Subject: Overhead positioner for welding long girders

Hello,

We are a small firm that builds welding cells to order, each for one customer. We need an overhead track positioner: a hanging six-axis arc welding arm that travels along, across, and up and down. We expect to sell about 20 a year.

The work is steel girders with seams up to 18 m long, lying 0.8 to 1.8 m above the floor. The two seams of a girder can be 1.5 m apart, and the arm should cross over without changing its posture. Girders come in sideways from an aisle, so nothing may stand on that side. Between seams we want 1.5 m/s along the track; 0.15 m/s is enough vertically. A taught point must repeat within 0.5 mm.

The arm carries 15 kg on an ISO 9409-1-31.5-4-M5 flange. Our torch is liquid cooled, rated 550 A, with a 40 mm shank. The vertical stroke must take another 2.5 kN beyond the arm, for heavier heads later. The arm must not sink when power fails.

The halls have a 300 mm concrete slab, 400 V three-phase, and 8 m under the crane. That crane lifts 2 t, and nothing longer than 6 m gets round the yard. Expect two shifts, 5 to 40 °C, grinding dust and spatter. The system has to pass an assessment to ISO 10218-2.

This is a premium product: accuracy and uptime come before price, but tooling must pay back at our numbers.

We have machining, fabrication and painting in house. Foundries, moulders, gear cutters, sheet metal shops, heat treaters, printing bureaus and grinding shops are all within a day's drive.

Please send us a design with your reasoning.

Regards

The designer's answer:

**What the girders ask for**

I take 20 m of track, 1.7 m across and 1.5 m vertically. That leaves a metre at each end of an 18 m seam and 0.1 m at each side of the crossing.

The worst load on the structure is the ram fully out. Saddle, ram and arm are estimated at 280 + 430 + 235 = 945 kg. At 2.97 m from the rails they give 27 kN m. The cantilever's own weight adds about 11 and the 2.5 kN reserve 7.5, so about 46 kN m in all.

**Keeping the aisle open**

| Choice | Option | Result |
|---|---|---|
| Support | Bridge on two rows of posts | Second row stands on the aisle side; loses |
| | One row, with a cantilever on a carriage | Aisle free; beam must resist twist; chosen |
| Posts | Three at 10.5 m | Beam sags 1.2 mm, ram droops 2.4 mm by twist |
| | Four at 7 m | 0.34 mm and 1.6 mm; chosen |
| Vertical weight | Counterweight for ram and arm | 665 kg more at 2.97 m adds 19 kN m; loses |
| | Motor with brake, and four spring brakes on one of the ram's rails | 9 kg added; the motor's brake and the four must each hold alone; chosen |

**A beam that resists twist**

The beam is a closed box, 451 × 813 mm in 9.5 mm plate. About its own middle, 0.27 m behind the rails, it carries 38 + 2.1 t × g × 0.27 m = 44 kN m. Midway between posts it twists 22 kN m × 3.5 m / GJ = 0.50 mrad, hence the 1.6 mm at the ram, 3.24 m out. This repeats with position, so taught points contain it; programs written offline need a correction.

The beam is 21.56 m long, which is eleven racks. The 6 m limit makes that four sections of 5.39 m, each about 1.4 t. Eight M20 bolts and two pins join each splice, and no rail or rack ends on one.

Each post flares forward at the foot. Its front levelling screws stand 1,455 mm ahead of the rear anchor rods, which holds the pull from the weights to about 7 kN a rod. A track buffer's blow, at least 4.2 kJ/0.1 m = 42 kN, and the beam's growth with heat also tilt the posts sideways; their pull has to be worked out before release.

The cantilever is a 480 × 690 mm box in 7.9 mm plate. It bends about 0.3 mm at the ram, and stress at its motor hatch is about 15 MPa, so stiffness sets its size.

**Rails and sprung pinions**

The track rails are size 45 and lie 720 mm apart. The 46 kN m pulls 46/0.72 = 64 kN on one rail, or 16 kN on each of four long blocks rated 125 kN. The short strokes use size 35.

All three strokes use module 4 racks with 20-tooth pinions. The gearbox sits on a rocker whose pivot lies on the pitch line, so drive force neither lifts the pinion nor draws it in. A die spring, compressed 14 mm at 161 N/mm, gives 2.25 kN; through levers of 255 and 125 mm it presses the mesh with 4.6 kN. That resists tooth separation up to 4.6/tan 20° = 12.6 kN of drive force.

**What each axis needs and has**

| Axis | Needs | Rated |
|---|---|---|
| Track, 7:1 | (2.1 t + 0.26 t reserve) × 1 m/s² = 2.4 kN | 2.66 kN, 1.7 m/s |
| Cross, 10:1 | 1.2 t × 1.5 m/s² = 1.8 kN | 2.37 kN, 1.2 m/s |
| Vertical, 60:1 | 920 kg × g = 9.0 kN | 13.8 kN, limited to 12 kN; 0.2 m/s |
| 1 | Accelerates about 127 kg m² | 960 N m, 7.6 rad/s² |
| 2 | About 820 N m, arm level | 1,080 N m |
| 3 | About 280 N m | 490 N m |
| 4 | Torch, 3 kg at 0.35 m: 10 N m | 51 N m |
| 5 | Torch at 0.3 m: 9 N m | 33 N m |
| 6 | Torch at 0.14 m: 4 N m | 7 N m |

The torch hose also pulls on axes 4 to 6; its share has yet to be added.

**A harness inside the arm**

Axes 1 to 3 use hollow cycloidal reducers with the motor off centre, so the harness passes through the middle. A slack turn in the base takes up the twist of axis 1. The three wrist motors sit behind the elbow, where they balance part of the forearm. Belts, two concentric shafts and mitre gears lead to strain wave reducers in elbow and wrist. The steel tube is located at the wrist only; its bearings in the spindle and in axis 4's reducer slide in their seats as the aluminium forearm warms.

**Making twenty a year**

| Pieces | Material | Process and what it asks |
|---|---|---|
| Posts, beam, cantilever, ram | S355 | Cut or sawn, welded; beam, cantilever and ram are stress relieved |
| Rail and rack pads | S355 | Sawn, welded on with stock, then milled in one setting |
| Carriage and saddle plates | S355 | Cut, ground on both faces to 24.6 mm |
| Racks; pinions | C45; 16MnCr5 | Sawn or turned, toothed, hardened |
| Base, shoulder, upper arm, elbow, forearm | A356 | Sand cast: cheap patterns, 1.5 to 2° draft, about 4 mm stock |
| Motor plates, spindle, wrist, torch bracket | 6061-T6 | Milled or turned |
| Wrist cross shafts | C45 | Turned, journals ground |
| Lids, rear cap | ASA | Printed, no tooling |
| Small covers | DC01 | Cut from sheet |

Motors, reducers, gearboxes, rails, rail brakes, bearings, belts, buffers, chains, collision mount and torch are bought.

**Cables and stopping**

Cables rise inside a post to a chain on the beam, fixed near mid-length, then run through one chain for each short stroke. Two 95 mm² weld cables carry 275 A each. The torch hose hangs free from a feeder on the ram.

Each stroke has two overtravel switches and two buffers. A runaway carriage brings ½ × 2.36 t × 1.7² = 3.4 kJ, and the motor still pushing adds 7.9 kN × 0.1 m = 0.8 kJ. The buffer takes 4.5 kJ. The spinning rotor adds a little more and leaves almost no margin, so over the last 600 mm a zone switch has the drive watch its braking ramp. The cross buffer takes 1.4 kJ against 0.86 + 0.43 = 1.29 kJ; its rotor must still be counted.

**Assembly and service**

1. Level and anchor the posts; lift on the sections; line up the pads, then ream and pin the splices.
2. Fit rails, then racks to a tooth gauge; slide on the blocks.
3. Add the carriage with its drive, then the cantilever. Slide blocks and rail brakes onto the ram, with air holding the brakes open. Join saddle, ram and vertical drive on the ground, so that the brakes already hold the ram; hang them on the cantilever and add the cross drive.
4. Build the arm from the shoulder: first the base, then the upper arm, then the elbow with forearm and wrist. Bolt it under the ram, fit torch and chains, and set the zeros.

The track motor comes out through a hatch under the cantilever. The ram rests on its upper stop while its motor is changed.

**Check against the brief**

| Target | Verdict |
|---|---|
| 18 m seams | Met: 20 m between buffers, switches 6 mm before each |
| 1.5 m crossing | Met: 1.7 m |
| Seams at 0.8 to 1.8 m | Met: with forearm level and flange down, the nozzle covers 0.65 to 2.14 m |
| 1.5 and 0.15 m/s | Met: 1.7 and 0.2 m/s |
| Repeat within 0.5 mm | Missed as the hall warms from 5 to 40 °C: each half of the track grows 10 m × 0.012 mm/(m K) × 35 K = 4.2 mm, the 3.5 m from posts to ram 1.5 mm, and the aluminium arm's reach 1.07 m × 0.022 mm/(m K) × 35 K = 0.8 mm. So every program first touches its girder near both ends, in all three directions, through the sense wire on the torch's nozzle, and shifts the taught points to match; the rest is to be tested |
| 15 kg | Met only near the flange: 7 N m/147 N = 48 mm off axis 6, and 99 mm beyond the flange for axis 5. A tool further out needs larger reducers there; please tell me where its weight lies |
| Flange, 40 mm shank, 400 V | Met: four M5 on a 31.5 mm circle, eye bored 40.05 mm, 400 V motors |
| 550 A | To be tested for heat in the chains |
| 2.5 kN reserve | Drive: met, 9.0 kN against its limit of 12 kN; brakes to be tested |
| No sinking | To be tested: the motor's brake must hold 9.0 kN × 40 mm/60 = 6 N m alone, and the four on the oiled rail 9.0 kN; in the arm, axis 2's brake 820/140 = 5.9 N m and axis 3's 280/130 = 2.2 N m |
| Aisle side free | Met: nothing stands more than 0.8 m ahead of the posts |
| 300 mm slab | Rods go 220 mm deep; pull-out to be tested |
| 8 m height | Met: 7.08 m, ram raised |
| 6 m and 2 t | Met: 5.39 m, about 1.4 t |
| Dust, spatter, 5 to 40 °C, two shifts | To be tested: blocks have scrapers, but racks lie open under oil brushes |
| ISO 10218-2 | To be assessed; stop circuit has two channels, but guards for the cell and its open aisle aren't in the model yet and must be chosen first |
| Price, tooling payback | Not costed |

One trade-off and one danger remain. The vertical drive could give 13.8 kN rated and 25 kN at peak, both above the 12.6 kN at which its pinion starts to lift, so its driver is limited to 12 kN. A spring 5% weak would use up that gap, so the preload must be set by measured force. The limit leaves 3 kN above the load for 920 kg and the rotor, which at 60:1 counts as 2,250 kg per 0.001 kg m²; the acceleration is still to be worked out.

With the motor's brake alone, a fault in brake, gearbox or pinion could drop the ram on someone below. So four spring brakes on the saddle also grip one of the ram's rails, with 4 × 2.8 = 11.2 kN against 9.0 kN. They pull 115 mm off the ram's middle, which loads the blocks, 520 mm apart, sideways with 9.0 × 115/520 = 2.0 kN. Air from a small compressor beside the cabinet opens them, and a valve on the saddle lets it out at every emergency stop and when power fails. Until these brakes are tested, nobody may work under the ram. After that, people may do so only with the air let out: while it holds the brakes open, a gearbox or pinion that breaks still drops the ram.

design.py (build123d, millimetres) builds the pieces and their assembly, and ends with product, the parts list, where each made piece names the folder of its shop programs. Part 1 of 6:

FILE: design.py
"""Overhead robot positioner: a track on four posts, cross stroke, vertical stroke and a hanging six-axis welding arm."""
import math
from bisect import bisect
from functools import cache
from itertools import accumulate

from build123d import *


# ---- Stock thicknesses, threads
T2, T5, T8, T10, T13, T16, T19, T25, T32, T38 = 1.9, 4.76, 7.94, 9.53, 12.7, 15.88, 19.05, 25.4, 31.75, 38.1
PITCH = {3: 0.5, 4: 0.7, 5: 0.8, 6: 1.0, 8: 1.25, 10: 1.5, 12: 1.75, 16: 2.0, 18: 1.0, 20: 2.5, 24: 3.0}
CORE = {size: round(size - pitch + 0.01, 1) for size, pitch in PITCH.items()}  # tap drills
CLEAR = {3: 3.4, 4: 4.5, 5: 5.5, 6: 6.6, 8: 9, 10: 11, 12: 13.5, 16: 17.5, 20: 22}
SUNK = {3: 6.5, 4: 8.5, 5: 9.5, 6: 11, 8: 15, 10: 17.5, 12: 19.5, 16: 25}
WASHER = {10: (20, 2, 21), 12: (24, 2.5, 25)}  # diameter, thickness, spot face
HEAD = {3: 5.5, 4: 7, 5: 8.5, 6: 10, 8: 13, 10: 16, 12: 18, 16: 24, 20: 30}
PLAY, LEAD = 0.05, 0.5  # running and pilot clearance; lead-in chamfer
GRIP, JOURNAL = 0.015, 0.006  # a bearing's seat (N7) is under its ring, and its shaft (k5) over the bore
DRAFT, STOCK = 1.5, 4  # sand castings: degrees, and machining allowance
EDGE_BREAK = 0.3


def ring(d, count, start=0.0):
    return [(d / 2 * math.cos(a), d / 2 * math.sin(a)) for a in (math.radians(start + 360 * k / count) for k in range(count))]


def bolt_ring(pattern):
    """The holes of a (circle, count, thread), straddling the x axis."""
    return ring(pattern[0], pattern[1], 180 / pattern[1])


def corners(dx, dy, x=0.0, y=0.0):
    return [(x + i * dx / 2, y + j * dy / 2) for i in (-1, 1) for j in (-1, 1)]


def row(length, pitch, y=0.0):
    count = int((length - 30) // pitch) + 1
    return [(length / 2 + (k - (count - 1) / 2) * pitch, y) for k in range(count)]


# ---- Posts: x across, y back from the front face
POSTS, POST_PITCH, POST_TOP = 4, 7000, 5000
POST_INSIDE, POST_DEPTH, POST_KNEE, POST_FLARE = 609.6, 720, 900, 660
POST_WIDTH = POST_INSIDE + 2 * T10
POST_BASE, POST_END = T38 + T32, POST_TOP - T13
POST_SEAM = 2050  # the sides are butt welded from two plates
POST_HEAD, POST_ACCESS = 4100, 50  # from here up the front is thicker, and the back has a hole behind each screw
POST_RIBS = (1300, 3200)  # diaphragms
POST_PORTS = ((330, 260, 170), (360, 2420, 110), (220, 4790, 170))  # y, z, diameter
POST_HATCH = (250, 230, 270)  # in the cap: width, depth, y
TRUNKS = {"weld": (20, -53), "second weld": (20, -30), "power": (28, 2), "signal": (14, 27), "supply": (26, 50)}  # diameter and lane
TRUNK_CLAMP, TRUNK_CLAMP_SCREWS = (290, 44, 30), ring(266, 2)  # bridges the hatch, and carries the cables that hang in the post
EARS = [(side * x, y, turn) for side in (-1, 1) for x, y, turn in ((365, 670, 90), (365, -150, 90), (300, -750, 0))]
EAR, EAR_SCREWS = (170, 100), 70
ANCHOR = (24, 110)  # an M24 x 330 rod through each ear; the 220 of it that are bonded in the concrete lie under the floor and stay undrawn
ANCHOR_HOLE = 30  # passes the 28 mm masonry drill
FLARE_ANGLE = math.atan2(POST_KNEE - POST_BASE, POST_FLARE)
FLARE_GAP = T10 / math.tan(FLARE_ANGLE)
SHOE, SHOE_X, SHOE_PITCH = (800, 101.6), 200, 200  # tapped bars between beam and post, from chord to chord
LEDGE = (500, 50.8)  # on the post, under the shoes: the beam rests on it

# ---- Racks and pinions, module 4
MODULE, PINION_TEETH, RACK_TEETH, BACKLASH = 4, 20, 156, 0.2
TOOTH, PINION_R = math.pi * MODULE, MODULE * PINION_TEETH / 2
RACK_LENGTH = RACK_TEETH * TOOTH
RACK_LINE, RACK_PITCH = -20, RACK_LENGTH / 8  # its screws, behind the pitch line
RACK_PIN, RACK_PIN_SEAT = (10, 50), 9.97  # each rack is slid to a tooth gauge in its clearance holes, then reamed with its pad and pinned
BEAM_RACKS, RACK_LEAD = 11, {"Y": 9, "Z": 16}  # no joint falls on a splice; teeth of the short racks behind their pinions
PINION_BORE, PINION_HUB, PINION_FACE, PINION_LENGTH, PINION_KEY = 40, 64, 36, 60, (12, 23.3)
ROOT_FILLET = ((0, 0.043), (0.55, 0.015), (1.4, 0.005))  # as the hob leaves it: above the root, and wider by this angle
PINION_SCREW_Z = PINION_LENGTH - 12
PINION_TIP = -70.6  # from the face that the rocker lies on

# ---- Profile rails of size 45 and 35
RAIL_45 = dict(w=45, h=38, screw=12, sink=17, pitch=105, top=60, block=(171, 120), holes=(80, 100), tap=12)
RAIL_35 = dict(w=34, h=29, screw=8, sink=12, pitch=80, top=48, block=(112, 100), holes=(62, 82), tap=10)
SHORT_RAIL, BOOM_RAIL = 2560, 2720  # of ram and cantilever; each outlasts the stroke of its buffers
# The pads are milled in one setting on the welded and stress-relieved member
RAIL_PAD_T, RACK_PAD_T, SHORT_PAD_T = 18.6, 31.3, 15.4
# Carriage and saddle plate are ground on both faces; the cantilever's flange and the ram's foot are milled with the pads
SLIDE_T, FLANGE_T, RAM_FOOT_T = 24.6, 18.6, 31.3

# ---- Beam: four bolted sections. The saw takes 6 m
SECTIONS = 4
SECTION = BEAM_RACKS * RACK_LENGTH / SECTIONS
BEAM_HEIGHT, BEAM_INSIDE = 812.8, 431.8
BEAM_START = ((POSTS - 1) * POST_PITCH - SECTIONS * SECTION) / 2
BEAM_BACK = -T25
BEAM_FRONT = BEAM_BACK - BEAM_INSIDE - 2 * T10
BEAM_Y, BEAM_Z = (BEAM_BACK + BEAM_FRONT) / 2, POST_TOP - BEAM_HEIGHT / 2
BEAM_BORE = (BEAM_INSIDE, BEAM_HEIGHT - 2 * T10)
BEAM_PORT, BEAM_PORT_X = 320, 330  # hand holes in the back
SPLICE = corners(340, 700) + corners(340, 240)
SPLICE_PIN, SPLICE_PIN_SEAT, SPLICE_PINS = (20, 40), 19.97, ring(660, 2, 90)  # reamed through both flanges once the pads are in line
SHOE_HOLES = row(SHOE[0], SHOE_PITCH)
X_RAILS, X_PAD, X_RACK_Z = (BEAM_Z - 360, BEAM_Z + 360), 76.2, 4470
NAME_PLATE, NAME_PLATES, NAME_Z = (630, 200), (10830, 20190), 4770

# ---- Carriage and cantilever
X_TRAVEL, Y_TRAVEL, Z_TRAVEL, OVERRUN = 20000, 1700, 1500, 10
CAR_X = BEAM_START + 62 * TOOTH
CAR, CAR_BLOCKS = (1060, 900), (-440, -255, 255, 440)  # four long blocks on each rail
CAR_LANE, CAR_NOTCH = -30, (130, 80)  # takes a buffer at each end: beside the pinion; depth, width
CAR_FACE = BEAM_FRONT - RAIL_PAD_T - RAIL_45["top"] - SLIDE_T
FLANGE, FLANGE_WINDOW, FLANGE_RELIEF = (776, 880), (640, 650), 21
FLANGE_BOLTS = corners(700, 760) + corners(510, 760)
BOOM_W, BOOM_H, BOOM_TIP, BOOM_NECK, ROOT_W = 480, 690, -3900, -900, 750
BOOM_ROOT, BOOM_TOP = CAR_FACE - FLANGE_T, BEAM_Z + BOOM_H / 2
BOOM_LENGTH, ROOT_LENGTH = BOOM_NECK - BOOM_TIP - T13, BOOM_ROOT - BOOM_NECK
BOOM_SIDE = CAR_X + BOOM_W / 2
BOOM_PORTS, BOOM_RIBS = (260, 2150), (700, 2300)  # from the neck
BOOM_HATCH = (400, 260, 50, (230, 0))  # underneath: the track motor comes out here
ROOT_ANGLE = math.atan2((ROOT_W - BOOM_W) / 2, ROOT_LENGTH)
ROOT_GAP = T8 * math.tan(ROOT_ANGLE)
DUCT_X, DUCT_W = CAR_X - 110, 250  # takes the moving end of the long chain
DUCT_TOP, DUCT_RISE, DUCT_REACH, DUCT_SLOPE, DUCT_BEND = 5410, 90, -15, 45, 8
DUCT_FRONT = BOOM_NECK + 10

# ---- Saddle and ram: u is y from the ram's axis
RAM, RAM_Y, RAM_FOOT, RAM_LENGTH, RAM_FLANGE = 370, -3490, 4075, 2950, 520
SADDLE_X = BOOM_SIDE + SHORT_PAD_T + RAIL_35["top"]
RAM_X = SADDLE_X + SLIDE_T + RAIL_35["top"] + SHORT_PAD_T + RAM / 2
RAM_BASE = RAM_FOOT + RAM_FOOT_T
SADDLE_LOW, SADDLE_HIGH, SADDLE_FRONT, SADDLE_REAR, SHELF_Z = 4250, 5420, -310, 590, 5040
SADDLE_NOTCH = (150, 70, 4500)  # takes the front buffer: depth, width, z
SADDLE_OUTLINE = ((SADDLE_FRONT, SADDLE_LOW), (SADDLE_REAR, SADDLE_LOW), (SADDLE_REAR, 4720), (700, 4900), (700, SHELF_Z), (590, SHELF_Z),
                  (485, 4935), (178, 4935), (178, SADDLE_HIGH), (-190, SADDLE_HIGH), (SADDLE_FRONT, 4950))
Y_RAILS, Y_BLOCKS, Z_RAILS, Z_BLOCKS, SHORT_PAD = (BEAM_Z - 275, BEAM_Z + 275), (-250, 480), (-115, 115), (4330, 4850), 50.8
Y_RAIL_START, Z_RAIL_START = -395, 4200
# Four spring brakes grip the ram's rear rail, their screws clear of the cantilever's rack; port: diameter, length, height. Their air tube passes through the saddle
Z_BRAKES, BRAKE_PORT, AIR_HOLE = (4450, 4570, 4730, 4968), (12, 7, 28), (158, 5060)
Y_DRIVE, Z_DRIVE = (400, 4600), (-15, 5170)  # u, z
RAM_PORT, RAM_COVER, RAM_PORTS = 160, 205, (190, 1900)
COVER_SCREWS = ring(184, 4, 45)

# ---- Sprung drive: x along the travel, y toward the rack, z toward the motor
# The pivot lies on the rack's pitch line, so that the driving force neither lifts the pinion out nor draws it in
ROCKER, ROCKER_BORE, ROCKER_PIVOT, ROCKER_KEEPERS = (310, 170), 130, (-125, PINION_R), ((110, 55), (-90, 62), (-125, -55))
KEEPER_HOLES = (21, CLEAR[16], 18.5)  # let the pinion follow the rack by 1.3 each way
KEEPER_SHOULDER, KEEPER_FLOAT, KEEPER_FACE = 25, 0.15, 31
PIVOT_PIN, PIVOT_SEAT, PIVOT_BORE = (20.015, 50), 19.97, 20.07
GEARBOX_SCREWS = ring(165, 4, 45)
SPRING_X, SPRING_SEAT, SPRING_D, SPRING_FITTED, CAP_THICK = 130, -30, 25, 50, 6
ABUTMENT, ABUTMENT_Y = (76.2, T25), -119
ABUTMENT_SCREWS = ((SPRING_X - 24, ABUTMENT_Y), (SPRING_X + 24, ABUTMENT_Y))
BUFFER = {"X": (64, 330, 100, 20), "Y": (50, 200, 60, 12), "Z": (50, 50, 0, 12)}
BUFFER_STUD, STOP_FOOT, RAM_STOP = 25, 0.75, (330, 64)  # a stop's foot is this share of its buffer's length
DOWEL, DOWEL_SEAT, DOWEL_SLIP = (12, 24), 11.97, 12.02
ZERO_HOLE, GUIDE_HOLE, CAP_PIN = 10.1, (DOWEL_SEAT, DOWEL[1] / 2), (12.2, 10)
CAM = {"X": 125, "Y": 80, "Z": 80}  # a switch stays tripped through the buffer's stroke
# overtravel switches, zero pin and rack lubricator of each axis, in its drive's coordinates
SENSORS = {"X": ((-260, 170), (260, 215)), "Y": ((-110, 140), (-60, 180)), "Z": ((205, -55), (205, -20))}
ZERO_PINS = {"X": (260, -60), "Y": (-150, -150), "Z": (-190, -10)}
BRUSH_D, BRUSH_DIP, BRUSH_Z = 16, 3, (-70, -33)  # the lubricator's brush: diameter, how far its bristles reach into the teeth, its two ends
OILERS = {axis: (x, PINION_R - MODULE - BRUSH_D / 2 + BRUSH_DIP) for axis, x in (("X", -215), ("Y", -185), ("Z", 190))}
ZONE_SWITCH, ZONE, ZONE_CAM = (-260, 125), 600, 710  # over the last 600 of the track the carriage must keep to its braking ramp

# ---- Energy chains: outside width and height, link pitch
CHAIN_H, CHAIN_LINK, CHAIN_WALL = 64, 100, 16
CHAIN_SEAT, CHAIN_FLANGE, CHAIN_SLEEVE = CHAIN_H / 2 + 3, 8, 30
X_CHAIN = dict(w=350, y=-225, z=5345, loop=11490, r=270, end=10600, dip=20, back=400)
CHAIN_GUIDE, CHAIN_GUIDE_GAP = (SECTION - 900, T38, 6.35), 8  # low lips on the beam keep the long chain in its lane
CHAIN_SKID, CHAIN_SKID_X = (600, 350, 80), 9890  # two ramps lift its upper run onto the lower one: length, slope, height
TRAY, TRAY_X = (2600, 152.4, 50.8), 7350  # behind the beam: it keeps the trunks out of the chain's lane
Y_CHAIN = dict(w=400, x=CAR_X - 10, r=200, loop=-3690, end=-2560, top=-3420)
Z_CHAIN = dict(w=300, x=SADDLE_X + 100, r=200, u=240, arch=6560, top=6520)
CHAIN_ARM_U = Y_CHAIN["top"] - RAM_Y + CHAIN_SLEEVE + CHAIN_FLANGE
Y_CHAIN_Z = BOOM_TOP + CHAIN_SEAT
RAM_SHELF_Z = Z_CHAIN["top"] - CHAIN_SLEEVE - CHAIN_FLANGE
# junction boxes and wire feeder: width, height, depth
POST_BOX, CARRIAGE_BOX, SADDLE_BOX, BASE_BOX, FEEDER = (300, 240, 120), (300, 150, 150), (330, 120, 90), (140, 96, 100), (250, 190, 140)
CARRIAGE_BOX_Z, FEEDER_Z = 4760, 4385
EARTH = {"post": (190, -60), "carriage": (190, 45), "saddle": (-195, 0), "ram": (0, 140)}  # a stud beside each box

# ---- Arm: z along axis 1 from the mounting face, x forward
A2_X, A2_Z, UPPER_ARM, A4_Z, A5_X, A6_X = 250, 620, 630, 200, 820, 125
FOOT_D, FOOT_T, BASE_R, BASE_H, BASE_WALL, BASE_DECK = 500, 28, 172, 150, 16, 26
FOOT_SCREWS = [p for p in ring(440, 12, 15) if p[0] > -200]
FOOT_PINS = ring(440, 2, 90)
SNOUT_X, SNOUT_W, SNOUT_H, SNOUT_PORT = -262, 170, 138, 64
SNOUT_SCREWS = corners(120, 76)
# hollow cycloidal reducers: case, carrier, pilot boss, hollow, offset of the motor, screws, the hub's dowel
RV1 = dict(d=320, carrier=250, gap=12, length=60, boss=244, back=88, hollow=84, offset=100, case=(290, 12, 10), sink=14, hub=(170, 12, 12), pin=105, plate=150, port=(-5, 70), ratio=120)
RV2 = dict(d=250, carrier=190, gap=12, length=62, boss=196, back=90, hollow=70, offset=75, case=(224, 12, 10), sink=15, hub=(130, 12, 12), pin=84, plate=150, port=(-22, 60), ratio=140)
RV3 = dict(d=190, carrier=140, gap=10, length=52, boss=146, back=76, hollow=60, offset=45, case=(168, 8, 8), sink=11, hub=(98, 8, 10), pin=58, plate=116, port=(-28, 46), ratio=130)
RV = {"A1": RV1, "A2": RV2, "A3": RV3}
RANGE = {"A1": (-170, 170), "A2": (-90, 125), "A3": (-210, 80), "A4": (-179, 179), "A5": (-135, 135), "A6": (-300, 300)}
# End stops: a cushioned pin in each reducer's case meets plain pins in the next link, about 2 degrees past the range
STOP_PIN, STOP_SEAT, STOP_COLLAR, STOP_OVER, STOP_GAP = (16, 30), 15.97, (24, 5), 2, 0.5
STOP_BUFFER = {"A1": (180, -1), "A2": (30, -1), "A3": (135, 1)}  # its angle on the case, and the way that the pins go past it
# Mastering: axes 1 to 3 have a notch on each link for a gauge blade, 4 and 5 a hole for a gauge pin, 6 two marks
NOTCH, GAUGE_HOLE, WRIST_GAUGE = (6, 3), (6.02, 6), (0, 36)
MOTOR_PLATE_T, PLATE_PIN, CHEEK_PIN, PIN_SEAT, PIN_SLIP = T16, (6, 20), (6, 60), 5.97, 6.02
# Where a pilot or a round pin centres, a diamond pin clocks: head and width of its lands. The large one takes up 0.4 of their distance each way, the small one 0.17
DIAMOND, SMALL_DIAMOND, DIAMOND_FLANK = (15.9, 2), (5.94, 1.2), 30
DIAMOND_HOLE = (16.02, DOWEL[1] / 2 + 0.3)  # blind: the large pin is caught between this floor and the shoulder under its head
A1_PLATE_SCREWS = corners(40, 148, 65)  # beside the motor, under the shoulder's opening
# the harness: where it passes each reducer; diameter and lane of the power and signal cable to each place
HARNESS_X = {"A1": -3, "A2": -13, "A3": -19}
LEADS = {"A1": ((12, 9, 18), (7, -9, 17)), "A2": ((12, 9, -18), (7, -9, -17)), "A3": ((10, 6, 4), (6, 5, -6.5)), "wrist": ((12, -6.5, 3.5), (8, -5, -7.5))}
EARTH_LANES = {"A1": (4, -18, 0), "A3": (4, 15, -3)}  # to a stud on the shoulder and on the elbow
HUB_Y, HUB_T = 150, 24  # the upper arm's flange faces
SHOULDER_R, SHOULDER_HALF, SHOULDER_LEAN, SHOULDER_REAR, SHOULDER_LOW, SHOULDER_WALL = 165, 135, 45, -245, 226, 14
SHOULDER_Z = BASE_H + RV1["length"]
WINDOW_R, WINDOW_X, WINDOW_Z = 102, 5, 330
SMALL_WINDOW = ((-35, 335), (-35, 480), (-185, 335))
SHOULDER_STEP = (-290, -45, 292, 316, 3)  # a sunk band under the small window: from x, to x, from z, to z, depth
UPPER_R, UPPER_IN, UPPER_PARTING, UPPER_OUT, UPPER_WALL = (140, 106), 146, 164, (246, 222), 10
UPPER_PADS, LID_H, LID_WALL = (252, 227), (16, 9), 3
UPPER_PORTS, UPPER_COVERS = (160, 124), (196, 154)
ZERO_LUG, LUG_Y = ((-20, 509), (20, 509), (0, 472)), 137  # on the inner face, beside the elbow's rim
ELBOW_R, ELBOW_HALF, ELBOW_TOP, ELBOW_WINDOW, DRUM_R, DRUM_END = 120, 104, 300, (105, 78), 95, 255
BULKHEAD, DRUM_SEAT, DRUM_MOUTH = (-30, -12), 210, 139
SIDE_PLATE = ((-84, 118), (14, 118), (-8, 192), (-84, 192))
SIDE_SCREWS = ((-77, 125), (4, 125), (-14, 185), (-77, 185))
TOP_PLATE, TOP_PLATE_X, TOP_SCREWS = (104, 64), -52, corners(90, 50, -52)
BUMP, BUMP_HOLES, PLUG_X = (100, 250, 42, 56), ((176, 96), (200, 90), (220, 74), (186, 70)), 128
RING_Y = HUB_Y - 8  # the machined rims round the reducers of axes 2 and 3
A1_PUNCH_HOLE, A1_PIN = ring(RV1["case"][0], 2, 90)  # one takes the pin; through the other a punch starts the reducer off its pilot
STOP_PAD_Z, TOP_WINDOW, SIDE_WINDOW = A2_Z + SHOULDER_R + 3, (48, 36, 9, (-64, 0)), (32, 46, 9, (-54, 155))
DRUM_BEARING = (90, 125, 18)
DRUM_BORE = DRUM_BEARING[1] - 2 * GRIP
STOP_PAD, STOP_PAD_SCREWS = (90, 50), ring(56, 2)
CAP_DEPTH, CAP_WALL, SCOOP_DEPTH = 140, 3, 10
CAP_RIM, CAP_TAIL = (-4, 298, 204, 70, 14), (4, 228, 166, 26, 14)  # low, high, width, upper and lower corner radii
CAP_SKIRT, CAP_SCOOP = 16, ((62, 45), (62, 160), (160, 200), (160, 20))
CAP_SCREWS_Y, CAP_SCREWS_Z = (-70, 70), 215
DECK_X = -ELBOW_R - T13  # the wrist motors' flanges
DECK_SCREWS, DECK_PORT, DECK_HOLE, PLUG_SCREWS = corners(180, 110, 0, 150), (60, 62), 36, ((60, 32), (60, 92))
DECK_TRAVEL, IDLER_TRAVEL = (-1, 4), (-3, 9)  # the deck slides down to tension the long belt; then an idler is set against each short one
BOARD, BOARD_T, BOARD_CORNER, BOARD_Z, BOARD_POSTS, STANDOFF = (96, 60), 1.6, 3, 228, corners(86, 50), 10

# ---- Wrist drives
SW4 = dict(d=110, out=86, wave=44, case=(98, 8, 4), hub=(66, 6, 6), ratio=50)
SW5 = dict(d=82, out=56, wave=30, case=(71, 6, 3), hub=(43, 4, 5), ratio=50)
SW6 = dict(d=57, out=40, wave=18, case=(49, 4, 3), hub=(31.5, 4, 5), ratio=50)
SW4_FACE, SW4_BACK, SPINDLE_D, SPINDLE_FLANGE, SPINDLE_SCREWS = -8, -58, 90, (135, 10), ring(114, 8, 22.5)
BELT_CENTRES = {"A4": (-41, -69), "A5": (41, -69), "A6": (0, -140)}  # y and z of each motor from axis 4
BELT_X = {"A4": -91, "A5": -103, "A6": -115}
PULLEY, SMALL_PULLEY = dict(d=37.1, teeth=24, w=11, belt=9, idler=32), dict(d=18.3, teeth=20, w=11, belt=9, idler=18)
BELT_T, IDLERS = 1.8, {"Short": (40, 23.5), "Bend": (32, 9), "Roll": (34.5, 10)}  # on each belt's back: along and across its centre line
IDLER_THROW, IDLER_HUB, IDLER_SEAT = 2, (14, 11.5), 6.5  # the wrist's idlers turn on eccentric hubs
PULLEY_SCREW, PULLEY_HUB_D, FLAT = (4, 4), 28, 0.5  # each pulley sits on a flat or a key, and its set screw only keeps it there
TUBE_D, TUBE_BORE, TUBE_SLIP, TUBE_NOSE, TUBE_LEAD = 15, 9.53, 14.97, 28, 0.3  # only its nose is a press fit
CORE_D, CORE_BAR, CORE_ENDS, CORE_HUB = 6, 6.35, (12, 35), 4
BUSH = (6.4, 9.5, 12.7)  # bore, outside, length; set in the drawn tube with retaining compound
BUSHES, MID_BEARING = 3, (15, 42, 13)  # keep shaft and tube from whirling at 4500 rpm
TUBE_BEARING, TUBE_BEARING_Z = (15, 24, 5), 64  # one in the hub of axis 4's reducer and one in the last pulley take the belts' pull
FLOAT_FIT, FLOAT_ROOM = 0.03, 0.5  # only the root's bearing locates the steel tube: as the forearm warms, the outer rings in spindle and reducer slide in greased seats
PULLEY_BORE = {"A4": 25, "A5": TUBE_D, "A6": CORE_D}
SHAFT_D, COLLAR_D, SHAFT_LEAD = 8 + JOURNAL, 9.525, 0.4
CORE_TIP = (CORE_D - 0.03, 6)  # takes its bearing with retaining compound
SPINDLE_PILOT, SPINDLE_NOSE, SPINDLE_BORES = 5, (SW4["wave"] + PLAY, 4), (25, 110, 38)  # the narrow bore, its end, the wide one
BOND = 0.03  # a press fit in aluminium lets go when warm, so rings without a shoulder on each side sit in retaining compound
SMALL_SEAT, HEAD_SEAT, HEAD_SHOULDER, TRUNNION = 16 + BOND, 37 - GRIP, 33, (25 + JOURNAL, 28, 2)
HEAD_BORES, NECK_BORES = (SMALL_SEAT, 13, 26), (22 + BOND, 20.5)
COVER_WALL, COVER_BEVEL, COVER_DIMPLE, COVER_PLUG = 2, 2, (14, 0.6), 7
ROOT_X, ROOT_T, ROOT_SIZE, ROOT_HALF, ROOT_NOSE, ROOT_PILOT = -125, 14, (104, 100), 39, -51, 50
ROOT_SCREWS, CHEEK_SCREWS, WRIST_COVER_SCREWS = corners(72, 80), corners(18, 64, -94), ((-62, -31), (-62, 31), (33, -33), (33, 33))
CHEEK_PINS = ((-76, -26), (-76, 26))
CHEEK_IN, CHEEK_OUT, COVER_OUT, WRIST_R, HEAD_R, HEAD_HALF, NECK_END, NECK_HALF = 22, 41, 55, 52, 48, 21, 86, 25
A5_APEX, A6_APEX, BIG_BEVEL, SMALL_BEVEL, MITRE_THINNING = -90, -69, 26, 18, 0.03
SW5_FACE, SW5_SEAT, TRUNNION_END, SIDE_PULLEY = 13, 28, 40, 41.5
FOREARM_END = A5_X + ROOT_X
FOREARM = [(DRUM_END - STOCK, 68, 68, 2), (330, 65, 65, 2), (480, 57, 57, 2), (620, 50, 50, 2), (645, 50.5, 51, 2.6), (668, 51, 53, 5), (FOREARM_END + STOCK, 51, 53, 6)]
MOUNT_D, MOUNT_NECK, MOUNT_END, BRACKET_T, TORCH_OFFSET, TORCH_D, EYE_X = 80, 24, 70, 18, 140, 40, 62
BRACKET_RING, BRACKET_EYE, BRACKET_WEB = MOUNT_D + 4, TORCH_D + 22, 44
TORCH_NUT, NECK_D, NECK_BEND, NECK_R, NOZZLE = 135, 22, 45, 150, (27, 70)
MOUNT_SCREWS, FLANGE_PIN = ring(62, 4, 45), (5, 5)
MOUNT_BALL, MOUNT_MOUTH, MOUNT_TILT, BRACKET_BORE = (50, 40), 46, 6, 48  # the can gives way on a sprung ball (diameter, height), and the bracket with it
TORCH_KEY, EYE_SLIT, EYE_SCREW = (6, 23), 4, (TORCH_OFFSET + 25.5, 9)  # width and reach; the screw's place and its seat
BRACKET_HOLE, BRACKET_HOLE_Z, BRACKET_HOLE_ANGLES = (2.5, 3), MOUNT_NECK - 5, (270, 285, 297, 308)  # radial, in the ring's rim

# ---- Servo motors: frame, length, shaft, pilot, bolt circle, screw, grams
X_SERVO = dict(frame=155, length=270, shaft=(32, 58), pilot=130, circle=165, screw=10, grams=19000, cap=20)
MAIN_SERVO = dict(frame=130, length=228, shaft=(22, 55), pilot=110, circle=145, screw=8, grams=12000, cap=22)
ELBOW_SERVO = dict(frame=100, length=205, shaft=(19, 45), pilot=95, circle=115, screw=6, grams=6400, cap=2)
WRIST_SERVO = dict(frame=60, length=116, shaft=(14, 30), pilot=50, circle=70, screw=4, grams=1700, cap=2)
GEARBOXES = {"X": (X_SERVO, 170, 7), "Y": (MAIN_SERVO, 160, 10), "Z": (MAIN_SERVO, 205, 60)}  # motor, length, ratio


# ======================================================================== features
X, Y, Z = Vector(1, 0, 0), Vector(0, 1, 0), Vector(0, 0, 1)
UP, DOWN = (Align.CENTER, Align.CENTER, Align.MIN), (Align.CENTER, Align.CENTER, Align.MAX)


def face(origin, x, z):
    return Plane(origin, x_dir=x, z_dir=z)


def level(z):
    return Plane.XY.offset(z)


def under(z=0):
    """A face that looks down; its y runs the other way."""
    return face((0, 0, z), X, -Z)


def side(y):
    """The plane at y with x and z as its axes; it looks toward -y."""
    return Plane.XZ.offset(-y)


def far_side(y):
    """The plane at y that looks toward +y; its second axis is -z."""
    return face((0, y, 0), X, Y)


def front(x):
    return Plane.YZ.offset(x)


def rear(x):
    """The plane at x that looks toward -x; its axes are -y and z."""
    return face((x, 0, 0), -Y, -X)


def bore(plane, points, d, depth):
    with Locations(plane), Locations(*points):
        Cylinder(d / 2, depth, align=DOWN, mode=Mode.SUBTRACT)


def seat(plane, points, d, depth):
    """A bore that fits, with its lead-in."""
    bore(plane, points, d, depth)
    with Locations(plane), Locations(*points):
        Cone(d / 2 - LEAD, d / 2 + LEAD, 2 * LEAD, align=DOWN, mode=Mode.SUBTRACT)


def spigot(plane, d, height):
    with Locations(plane):
        Cylinder(d / 2, height - LEAD, align=UP)
    with Locations(plane.offset(height - LEAD)):
        Cone(d / 2, d / 2 - LEAD, LEAD, align=UP)


def boss(plane, points, d, height):
    with Locations(plane), Locations(*points):
        Cylinder(d / 2, height, align=UP)


def tapped(plane, points, size, depth):
    """A blind thread, drilled three pitches deeper."""
    bore(plane, points, size, depth)
    bore(plane, points, CORE[size], depth + 3 * PITCH[size])


def sunk(plane, points, size, depth, sink):
    bore(plane, points, CLEAR[size], depth)
    bore(plane, points, SUNK[size], sink)


def block(x0, x1, y0, y1, z0, z1, mode=Mode.ADD):
    with Locations(((x0 + x1) / 2, (y0 + y1) / 2, (z0 + z1) / 2)):
        Box(abs(x1 - x0), abs(y1 - y0), abs(z1 - z0), mode=mode)


def outline(points, radius=0):
    with BuildSketch() as sketch:
        area = sum(a[0] * b[1] - b[0] * a[1] for a, b in zip(points, [*points[1:], points[0]]))
        Polygon(*(points if area > 0 else points[::-1]), align=None)
        if radius:
            fillet(sketch.vertices(), radius)
    return sketch.sketch


def panel(w, h, radius=0, at=(0, 0)):
    return outline([(at[0] + i * w / 2, at[1] + j * h / 2) for i, j in ((-1, -1), (1, -1), (1, 1), (-1, 1))], radius)


def disc(d, at=(0, 0)):
    with BuildSketch() as sketch:
        with Locations(at):
            Circle(d / 2)
    return sketch.sketch


def link(r0, r1, length):
    """Two circles, the second one up the y axis, joined by their tangents."""
    s = (r0 - r1) / length
    c = math.sqrt(1 - s * s)
    with BuildSketch() as sketch:
        with BuildLine():
            ThreePointArc((-r0 * c, r0 * s), (0, -r0), (r0 * c, r0 * s))
            Line((r0 * c, r0 * s), (r1 * c, length + r1 * s))
            ThreePointArc((r1 * c, length + r1 * s), (0, length + r1), (-r1 * c, length + r1 * s))
            Line((-r1 * c, length + r1 * s), (-r0 * c, r0 * s))
        make_face()
    return sketch.sketch


def slot(start, end, width):
    """Along x, between the middles of its two ends."""
    with BuildSketch() as sketch:
        with Locations(((start + end) / 2, 0)):
            SlotCenterToCenter(abs(end - start), width)
    return sketch.sketch


def flat_on(d, z0, z1):
    """A flat on the +y side of a shaft."""
    block(-d, d, d / 2 - FLAT, d, z0, z1, Mode.SUBTRACT)


def turned(profile, mode=Mode.ADD):
    """Revolves (radius, z) points about z."""
    revolve(Plane.XZ * outline(profile), Axis.Z, mode=mode)


def plate(shape, t, cuts=(), holes=()):
    """A flat plate on z = 0, with its windows and its through holes (points, diameter)."""
    with BuildPart() as part:
        extrude(shape, t)
        for cut in cuts:
            extrude(cut, t, mode=Mode.SUBTRACT)
        for points, d in holes:
            bore(level(t), points, d, t)
    return part.part


def bar(length, w, t, holes=()):
    """A length of flat bar along x, lying on z = 0."""
    return plate(panel(length, w, at=(length / 2, 0)), t, holes=holes)


def flank(module, teeth, backlash):
    """One flank of an involute tooth from root to tip: (radius, angle from the tooth's middle)."""
    r = module * teeth / 2
    base, root = r * math.cos(math.radians(20)), r - 1.25 * module
    involute = lambda radius: math.tan(a := math.acos(min(base / radius, 1))) - a
    half = (math.pi * module - backlash) / (4 * r) + involute(r) - backlash / (4 * r)
    start = max(base, root)
    return [(radius, half - involute(radius)) for radius in [root] * (root < base) + [start + (r + module - start) * k / 5 for k in range(6)]]


def polar(r, a):
    return r * math.cos(a), r * math.sin(a)


def section(x, half_y, half_z, n):
    """An outline across x, n = 2 an ellipse and 6 nearly square; its halves lean in from the parting at y = 0."""
    edges, lean = [], math.tan(math.radians(DRAFT)) * half_y
    for high in (half_y, -half_y):
        turns = [k * math.pi / 400 for k in range(401)]
        rise = [abs(math.sin(t)) ** (2 / n) if 0 < k < 400 else 0 for k, t in enumerate(turns)]
        fine = [Vector(x, high * r, (half_z - lean * r) * math.copysign(abs(math.cos(t)) ** (2 / n), math.cos(t))) for t, r in zip(turns, rise)]
        run = [0, *accumulate((b - a).length for a, b in zip(fine, fine[1:]))]
        spots = [(bisect(run, s := run[-1] * k / 12) - 1, s) for k in range(1, 12)]
        points = [fine[0], *(fine[i] + (fine[i + 1] - fine[i]) * ((s - run[i]) / (run[i + 1] - run[i])) for i, s in spots), fine[-1]]
        ways = [Vector(0, way * high, -lean).normalized() * (run[-1] / 12) for way in (1, -1)]
        edges.append(Edge.make_spline(points, ways, parameters=list(range(13)), scale=False))
    return Wire(edges)


def lofted(rows, count=28):
    """A smooth body along x through rows (x, half height, half width, n), resampled evenly so that it doesn't bulge."""
    rates = [[(v - u) / (b[0] - a[0]) for u, v in zip(a, b)] for a, b in zip(rows, rows[1:])]
    slopes = [rates[0], *([2 * p * q / (p + q) if p * q > 0 else 0 for p, q in zip(a, b)] for a, b in zip(rates, rates[1:])), rates[-1]]
    wires = []
    for i in range(count):
        x = rows[0][0] + (rows[-1][0] - rows[0][0]) * i / (count - 1)
        k = min(bisect([r[0] for r in rows], x), len(rows) - 1) - 1
        h = rows[k + 1][0] - rows[k][0]
        t = (x - rows[k][0]) / h
        _, high, wide, n = [(1 + 2 * t) * (1 - t) ** 2 * a + t * (1 - t) ** 2 * h * p + t * t * (3 - 2 * t) * b + t * t * (t - 1) * h * q
                            for a, b, p, q in zip(rows[k], rows[k + 1], slopes[k], slopes[k + 1])]
        wires.append(section(x, wide, high, n))
    return Solid.make_loft(wires)


# ======================================================================== posts
def ear_points(x, y, turn):
    """Where the hold-down bolt and the levelling screw stand."""
    return [(x + p[0], y + p[1]) for p in ring(EAR_SCREWS, 2, turn)]


def box_screws(box, x=0.0, y=0.0):
    return corners(box[0] - 20, box[1] - 20, x, y)


def chain_screws(chain, x=0.0, y=0.0):
    return corners(chain["w"] - 60, 90, x, y)


def shoe_screws(chain, x=0.0, y=0.0):
    return corners(70, chain["w"] + 32, x, y)


def make_floor_plate():
    """Takes the levelling screw; the anchor passes through it into the floor."""
    return plate(panel(*EAR, 15), T38, holes=[(ear_points(0, 0, 0)[:1], ANCHOR_HOLE)])


def make_post_foot():
    with BuildSketch() as shape:
        add(panel(POST_WIDTH + 30, POST_DEPTH + POST_FLARE + 40, 0, (0, (POST_DEPTH - POST_FLARE) / 2)))
        for x, y, turn in EARS:
            with Locations((x - math.copysign(25, x) * bool(turn), y + 25 * (not turn))):
                RectangleRounded(EAR[0], EAR[1] + 50, 20, rotation=turn)
    bolts, jacks = zip(*(ear_points(*ear) for ear in EARS))
    return plate(shape.sketch, T32, [panel(POST_INSIDE - 120, POST_DEPTH + POST_FLARE - 160, 80, (0, (POST_DEPTH - POST_FLARE) / 2))], [(bolts, ANCHOR_HOLE), (jacks, 24)])


def make_post_lower_side():
    shape = outline([(-POST_FLARE, POST_BASE), (POST_DEPTH, POST_BASE), (POST_DEPTH, POST_SEAM), (0, POST_SEAM), (0, POST_KNEE)])
    y, z, d = POST_PORTS[0]
    return plate(shape, T10, [disc(d, (y, z))], [([*box_screws(POST_BOX, y, z), (y + EARTH["post"][0], z + EARTH["post"][1])], 8)])


def make_post_upper_side():
    shape = outline([(0, POST_SEAM), (POST_DEPTH, POST_SEAM), (POST_DEPTH, POST_END), (0, POST_END)])
    return plate(shape, T10, [disc(d, (y, z)) for y, z, d in POST_PORTS[1:]])


def make_post_back():
    return bar(POST_HEAD - POST_BASE, POST_INSIDE, T10)


HEAD_HOLES = [(BEAM_Z - SHOE[0] / 2 + s - POST_HEAD, out * SHOE_X) for s, _ in SHOE_HOLES for out in (-1, 1)]


def make_post_upper_back():
    """The beam's screws and their driver go in through its holes."""
    return bar(POST_END - POST_HEAD, POST_INSIDE, T10, [(HEAD_HOLES, POST_ACCESS)])


def make_post_front():
    return bar(POST_HEAD - POST_KNEE, POST_INSIDE, T10)


def make_post_flare():
    return bar(math.hypot(POST_FLARE, POST_KNEE - POST_BASE) - FLARE_GAP, POST_INSIDE, T10)


def make_post_head():
    return bar(POST_END - POST_HEAD, POST_INSIDE, T19, [(HEAD_HOLES, CLEAR[20])])


def make_beam_ledge():
    return bar(*LEDGE, T19)


def make_post_rib():
    return plate(panel(POST_INSIDE, POST_DEPTH - 2 * T10), T10, [panel(POST_INSIDE - 200, POST_DEPTH - 220, 80)])


def make_post_cap():
    w, depth, y = POST_HATCH
    return plate(panel(POST_WIDTH, POST_DEPTH, 0, (0, POST_DEPTH / 2)), T13, [panel(w, depth, 30, (0, y))], [([(b, y + a) for a, b in TRUNK_CLAMP_SCREWS], 8)])


# ======================================================================== beam
def make_beam_front():
    return bar(SECTION, BEAM_HEIGHT, T10)


def make_beam_back():
    return plate(panel(SECTION / 2, BEAM_HEIGHT, 0, (SECTION / 4, 0)), T10, [disc(BEAM_PORT, (BEAM_PORT_X, 0))])


def make_beam_chord():
    return bar(SECTION, BEAM_INSIDE, T10)


def make_beam_rib():
    return plate(panel(*BEAM_BORE), T10, [panel(260, 600, 80)])


def make_beam_flange():
    """Its face at z = 0 meets the next section."""
    return plate(panel(*BEAM_BORE), T19, [panel(220, 520, 80)], [(SPLICE, CLEAR[20]), (SPLICE_PINS, SPLICE_PIN_SEAT)])


def make_beam_end():
    return plate(panel(*BEAM_BORE), T10, holes=[([(0, -350)], 11)])  # with a vent


def make_beam_shoe():
    return bar(*SHOE, T25, [(SHOE_HOLES, 20)])


def make_name_plate():
    return plate(panel(*NAME_PLATE, 10), T2)


# The long rails bridge the splices and meet in the middle of each section, with a screw close to either side of the joint
LONG_RAIL_HOLES = row(SECTION, RAIL_45["pitch"])
LONG_PAD_HOLES = sorted(((x + SECTION / 2) % SECTION, 0) for x, _ in LONG_RAIL_HOLES)


def make_long_rail_pad():
    return bar(SECTION, X_PAD, RAIL_PAD_T, [(LONG_PAD_HOLES, RAIL_45["screw"])])


def rack_pad(length, w, t):
    return bar(length, w, t, [(row(length, RACK_PITCH), 10), (row(length, 2 * RACK_PITCH), RACK_PIN_SEAT)])


def make_long_rack_pad():
    return rack_pad(SECTION, X_PAD, RACK_PAD_T)


def rail_pad(length):
    return bar(length, SHORT_PAD, SHORT_PAD_T, [(row(length, RAIL_35["pitch"]), RAIL_35["screw"])])


def make_short_rail_pad():
    return rail_pad(SHORT_RAIL)


def make_boom_rail_pad():
    return rail_pad(BOOM_RAIL)


def make_short_rack_pad():
    return rack_pad(RACK_LENGTH, SHORT_PAD, SHORT_PAD_T)


def make_chain_guide():
    return bar(*CHAIN_GUIDE)


def make_chain_skid():
    """Stands on edge under a side band of the chain; the trunks pass through its arch."""
    length, slope, high = CHAIN_SKID
    return plate(outline([(0, 0), (slope - 90, 0), (slope - 50, 42), (length - 30, 42), (length - 30, 0), (length, 0), (length, high), (slope, high), (0, 4)]), T16)


def make_cable_tray():
    length, w, h = TRAY
    with BuildPart() as part:
        block(0, length, -w / 2, w / 2, 0, h)
        block(0, length, T5 - w / 2, w / 2 - T5, T5, h, Mode.SUBTRACT)
    return part.part


def make_chain_pad():
    return plate(panel(130, X_CHAIN["w"] + 60, 5), T13, holes=[(shoe_screws(X_CHAIN), 8)])


# the buffers lie in the middle plane of the moving plate, this far from the structure
LONG_REACH, SHORT_REACH = RAIL_PAD_T + RAIL_45["top"] + SLIDE_T / 2, SHORT_PAD_T + RAIL_35["top"] + SLIDE_T / 2


def footed_stop(reach, d, length, _, stud):
    """x is up from the structure; a foot under the buffer spreads the blow."""
    top, knee, toe = reach + d / 2 + 6, reach - d / 2 - 10, T38 + STOP_FOOT * length
    with BuildPart() as part:
        extrude(outline([(0, 0), (top, 0), (top, T38), (knee + 8, T38), (knee, T38 + 8), (15, toe), (0, toe)]), T38)
        bore(side(0), [(reach, T38 / 2)], stud, T38)
    return part.part


def make_beam_stop():
    return footed_stop(LONG_REACH, *BUFFER["X"])


def make_boom_stop():
    return footed_stop(SHORT_REACH, *BUFFER["Y"])


def make_ram_stop():
    """Spans the ram's wall from corner to corner; the ram rests on it while its motor is changed."""
    (wide, narrow), (d, _, _, stud) = RAM_STOP, BUFFER["Z"]
    half = [(0, wide / 2), (20, wide / 2), (SHORT_REACH + d / 2 + 6, narrow / 2)]
    return plate(outline(half + [(x, -y) for x, y in half[::-1]]), T38, holes=[([(SHORT_REACH, 0)], stud)])


def make_long_cam():
    """Trips an overtravel switch, or takes the zero pin in its reamed hole."""
    return bar(CAM["X"], T25, T32, [([(CAM["X"] / 2, 0)], ZERO_HOLE)])


def make_short_cam():
    return bar(CAM["Y"], T25, T16, [([(CAM["Y"] / 2, 0)], ZERO_HOLE)])


def make_zone_cam():
    return bar(ZONE_CAM, T25, T32)


# ======================================================================== carriage, cantilever, saddle, ram
def drive_holes(axis, at):
    """Holes that a drive needs in its plate; at maps the drive's coordinates to the plate's."""
    there = lambda points: [at(*p) for p in points]
    fittings = [*SENSORS[axis], ZERO_PINS[axis], OILERS[axis]] + [ZONE_SWITCH] * (axis == "X")
    return [(there([ROCKER_PIVOT]), PIVOT_SEAT), (there(ROCKER_KEEPERS), 12), (there(ABUTMENT_SCREWS), 10), (there(fittings), 18)]


def block_screws(rail, centres, turn=False):
    return [p for x, y in centres for p in corners(*rail["holes"][::-1 if turn else 1], x, y)]


X_BLOCKS = [(x, z - BEAM_Z) for x in CAR_BLOCKS for z in X_RAILS]
Y_BLOCK_AT, Z_BLOCK_AT = [(u, z) for u in Y_BLOCKS for z in Y_RAILS], [(u, z) for u in Z_RAILS for z in Z_BLOCKS]
Z_BRAKE_AT = [(Z_RAILS[1], z) for z in Z_BRAKES]
X_DRIVE_Z = X_RACK_Z - PINION_R


def make_carriage_plate():
    box = [(x, y + CARRIAGE_BOX_Z - BEAM_Z) for x, y in (*box_screws(CARRIAGE_BOX), EARTH["carriage"])]
    holes = [(block_screws(RAIL_45, X_BLOCKS), CLEAR[12]), (FLANGE_BOLTS, 20), (box, 8)]
    notches = [panel(2 * CAR_NOTCH[0], CAR_NOTCH[1], 8, (out * CAR[0] / 2, CAR_LANE + X_DRIVE_Z - BEAM_Z)) for out in (-1, 1)]
    return plate(panel(*CAR, 30), SLIDE_T, [disc(104, (0, X_DRIVE_Z - BEAM_Z)), *notches], holes + drive_holes("X", lambda x, y: (x, y + X_DRIVE_Z - BEAM_Z)))


def make_boom_flange():
    heads = [(x, y) for x, y in block_screws(RAIL_45, X_BLOCKS) if abs(x) < FLANGE[0] / 2 and abs(y) > FLANGE_WINDOW[1] / 2]  # of the inner blocks' screws
    return plate(panel(*FLANGE, 20), FLANGE_T, [panel(*FLANGE_WINDOW, 20)], [(FLANGE_BOLTS, CLEAR[20]), (heads, FLANGE_RELIEF)])


def make_root_chord():
    shape = outline([(-ROOT_W / 2, 0), (-BOOM_W / 2, -ROOT_LENGTH), (BOOM_W / 2, -ROOT_LENGTH), (ROOT_W / 2, 0)])
    return plate(shape, T8, [panel(210, 190, 30, (DUCT_X - CAR_X, -135))])  # cable way on top, hand hole below


def make_root_side():
    return bar(ROOT_LENGTH / math.cos(ROOT_ANGLE) - ROOT_GAP, BOOM_H - 2 * T8, T8)


def make_boom_top():
    end, y = BOOM_NECK - Y_CHAIN["end"], Y_CHAIN["x"] - CAR_X
    return plate(panel(BOOM_LENGTH, BOOM_W, 0, (BOOM_LENGTH / 2, 0)), T8, [panel(190, 300, 30, (end - 160, y))], [(shoe_screws(Y_CHAIN, end + 40, y), 8)])


def make_boom_bottom():
    return plate(panel(BOOM_LENGTH, BOOM_W, 0, (BOOM_LENGTH / 2, 0)), T8, [panel(*BOOM_HATCH)])


def make_boom_side():
    return plate(panel(BOOM_LENGTH, BOOM_H - 2 * T8, 0, (BOOM_LENGTH / 2, 0)), T8, [disc(60, (x, 0)) for x in BOOM_PORTS])


def make_boom_rib():
    return plate(panel(BOOM_W - 2 * T8, BOOM_H - 2 * T8), T8, [panel(BOOM_W - 130, BOOM_H - 130, 50)])


def make_boom_tip():
    return plate(panel(BOOM_W, BOOM_H), T13)


DUCT_RUN = (DUCT_TOP - BOOM_TOP - DUCT_RISE) / math.tan(math.radians(DUCT_SLOPE))
DUCT_LINE = [(DUCT_FRONT, BOOM_TOP), (DUCT_FRONT, BOOM_TOP + DUCT_RISE), (DUCT_FRONT + DUCT_RUN, DUCT_TOP), (DUCT_REACH, DUCT_TOP)]
DUCT_OUTLINE = [*DUCT_LINE, (DUCT_REACH, 5280), (-440, 5280), (BOOM_ROOT - 20, 5100), (BOOM_ROOT - 20, BOOM_TOP)]


def make_duct_side():
    return plate(outline(DUCT_OUTLINE), T8)


def make_duct_inlet():
    at = (X_CHAIN["y"], X_CHAIN["z"])
    return plate(outline(DUCT_OUTLINE), T8, [panel(X_CHAIN["w"] - 30, 54, 10, at)], [(chain_screws(X_CHAIN, *at), 8)])


def make_duct_lid():
    with BuildSketch() as edge:
        with BuildLine():
            FilletPolyline(*DUCT_LINE, radius=DUCT_BEND + T5)
            offset(amount=T5, side=Side.RIGHT)
        make_face()
    with BuildPart() as part:
        extrude(edge.sketch, DUCT_W - 2 * T8, dir=Z)
    return part.part


def make_saddle_plate():
    holes = [(block_screws(RAIL_35, Y_BLOCK_AT) + block_screws(RAIL_35, Z_BLOCK_AT + Z_BRAKE_AT, True), CLEAR[10]), ([AIR_HOLE], 16)]
    holes += drive_holes("Y", lambda x, y: (Y_DRIVE[0] + x, Y_DRIVE[1] + y)) + drive_holes("Z", lambda x, y: (Z_DRIVE[0] + y, Z_DRIVE[1] + x))
    depth, width, z = SADDLE_NOTCH
    return plate(outline(SADDLE_OUTLINE, 8), SLIDE_T, [disc(104, Y_DRIVE), disc(104, Z_DRIVE), panel(2 * depth, width, 8, (SADDLE_FRONT, z))], holes)


def make_chain_arm():
    """Reaches from the saddle across the cantilever; x is from the chain's middle."""
    left, right = -Y_CHAIN["w"] / 2 - 10, SADDLE_X - Y_CHAIN["x"]
    shape = outline([(left, -64), (right - 90, -64), (right, -130), (right, 46), (right - 90, 64), (left, 64)])
    return plate(shape, T13, [panel(280, 52, 10)], [(chain_screws(Y_CHAIN), 8), ([(-x, y) for x, y in (*box_screws(SADDLE_BOX), EARTH["saddle"])], 8)])


def make_chain_shelf():
    return plate(panel(Z_CHAIN["w"] + 20, 110, 0), T13, [panel(190, 50, 10, (40, 0))], [(chain_screws(Z_CHAIN), 8)])


def ram_wall(width, cuts=(), holes=()):
    return plate(panel(RAM_LENGTH, width, 0, (RAM_LENGTH / 2, 0)), T8, cuts, holes)


def make_ram_front():
    return ram_wall(RAM, [disc(RAM_PORT, (x, 0)) for x in RAM_PORTS], [([(x + a, b) for x in RAM_PORTS for a, b in COVER_SCREWS], 6)])

def make_ram_back():
    windows = [panel(high, 200, 25, (z - RAM_BASE, 0)) for z, high in ((RAM_BASE + 95, 120), (FEEDER_Z, 130), (RAM_SHELF_Z - 150, 200))]
    return ram_wall(RAM, windows, [([(FEEDER_Z - RAM_BASE + b, a) for a, b in (*box_screws(FEEDER), EARTH["ram"])], 8)])


def make_ram_side():
    return ram_wall(RAM - 2 * T8)


def make_ram_cap():
    return plate(panel(RAM, RAM), T13, [disc(RAM_PORT)], [(COVER_SCREWS, 6)])


def make_ram_foot():
    """Takes the arm's 500 mm foot."""
    return plate(disc(RAM_FLANGE), RAM_FOOT_T, [disc(200)], [(FOOT_SCREWS, 16), (FOOT_PINS, DOWEL_SEAT)])


def make_ram_cover():
    return plate(disc(RAM_COVER), T2, holes=[(COVER_SCREWS, CLEAR[6])])


# ======================================================================== rack drives
RACK_HOLES, RACK_PINS = row(RACK_LENGTH, RACK_PITCH, RACK_LINE), row(RACK_LENGTH, 2 * RACK_PITCH, RACK_LINE)


def make_rack():
    """Teeth toward +y, pitch line at y = 0, a gap's middle at each end."""
    slope = math.tan(math.radians(20))
    half = lambda y: TOOTH / 4 + BACKLASH / 2 + y * slope
    top, root = MODULE, -1.25 * MODULE
    teeth = [(k * TOOTH + out * half(y), y) for k in range(RACK_TEETH + 1) for out, y in ((-1, top), (-1, root), (1, root), (1, top))][2:-2]
    with BuildPart() as part:
        extrude(outline([(0.1, top - T38), (0.1, root), *teeth, (RACK_LENGTH - 0.1, root), (RACK_LENGTH - 0.1, top - T38)]), T38)
        bore(level(T38), RACK_HOLES, CLEAR[10], T38)
        bore(level(T38), RACK_PINS, RACK_PIN_SEAT, T38)
    return part.part


def make_pinion():
    (root, half), *involute = flank(MODULE, PINION_TEETH, BACKLASH)
    points = [(root + up, half + wider) for up, wider in ROOT_FILLET] + involute
    with BuildSketch() as wheel:
        with BuildLine():
            for k in range(PINION_TEETH):
                a, step = math.pi / 2 + 2 * math.pi * k / PINION_TEETH, 2 * math.pi / PINION_TEETH
                rising, falling = ([polar(r, a + out * t) for r, t in points] for out in (-1, 1))
                for curve in (rising, falling):
                    Spline(*curve[:len(ROOT_FILLET) + 1])
                    Spline(*curve[len(ROOT_FILLET):])
                ThreePointArc(rising[-1], polar(points[-1][0], a), falling[-1])
                ThreePointArc(falling[0], polar(points[0][0], a + step / 2), polar(points[0][0], a + step - points[0][1]))
        make_face()
    with BuildPart() as part:
        extrude(wheel.sketch, PINION_FACE, dir=Z)
        spigot(level(0), PINION_HUB, PINION_LENGTH)
        seat(level(PINION_LENGTH), [(0, 0)], PINION_BORE, PINION_LENGTH)
        block(0, PINION_KEY[1], -PINION_KEY[0] / 2, PINION_KEY[0] / 2, 0, PINION_LENGTH, Mode.SUBTRACT)  # DIN 6885 keyway
        bore(face((-PINION_HUB / 2, 0, PINION_SCREW_Z), Y, -X), [(0, 0)], 8, 14)
    return part.part


def make_rocker():
    """Carries the gearbox; it pivots on a hardened pin, and three shoulder screws in wide holes keep it flat."""
    w, h = ROCKER[0] / 2, ROCKER[1] / 2
    with BuildPart() as part:
        extrude(outline([(-w, -h), (90, -h), (90, SPRING_SEAT), (w, SPRING_SEAT), (w, h), (-w, h)], 10), T25)
        seat(level(T25), [(0, 0)], ROCKER_BORE + PLAY, T25)
        seat(level(T25), [ROCKER_PIVOT], PIVOT_BORE, T25)
        for keeper, d in zip(ROCKER_KEEPERS, KEEPER_HOLES):
            bore(level(T25), [keeper], d, T25)
        bore(level(T25), ROCKER_KEEPERS, KEEPER_FACE, T25 - KEEPER_SHOULDER + KEEPER_FLOAT)
        sunk(under(), GEARBOX_SCREWS, 10, T25, 11)
        bore(side(SPRING_SEAT), [(SPRING_X, T25 / 2)], *GUIDE_HOLE)
    return part.part


def make_abutment():
    with BuildPart() as part:
        block(-ABUTMENT[0] / 2, ABUTMENT[0] / 2, -ABUTMENT[1] / 2, ABUTMENT[1] / 2, 0, T25)
        bore(level(T25), [(x - SPRING_X, 0) for x, _ in ABUTMENT_SCREWS], CLEAR[10], T25)
        bore(side(-ABUTMENT[1] / 2), [(0, T25 / 2)], 12, ABUTMENT[1])
    return part.part


def make_spring_cap():
    rim, pin, tip = SPRING_D / 2 - LEAD, CAP_PIN[0] / 2, CAP_THICK + CAP_PIN[1]
    with BuildPart() as part:
        turned([(0, 0), (rim - LEAD, 0), (rim, LEAD), (rim, CAP_THICK), (pin, CAP_THICK), (pin, tip - 1), (pin - 1, tip), (0, tip)])
    return part.part
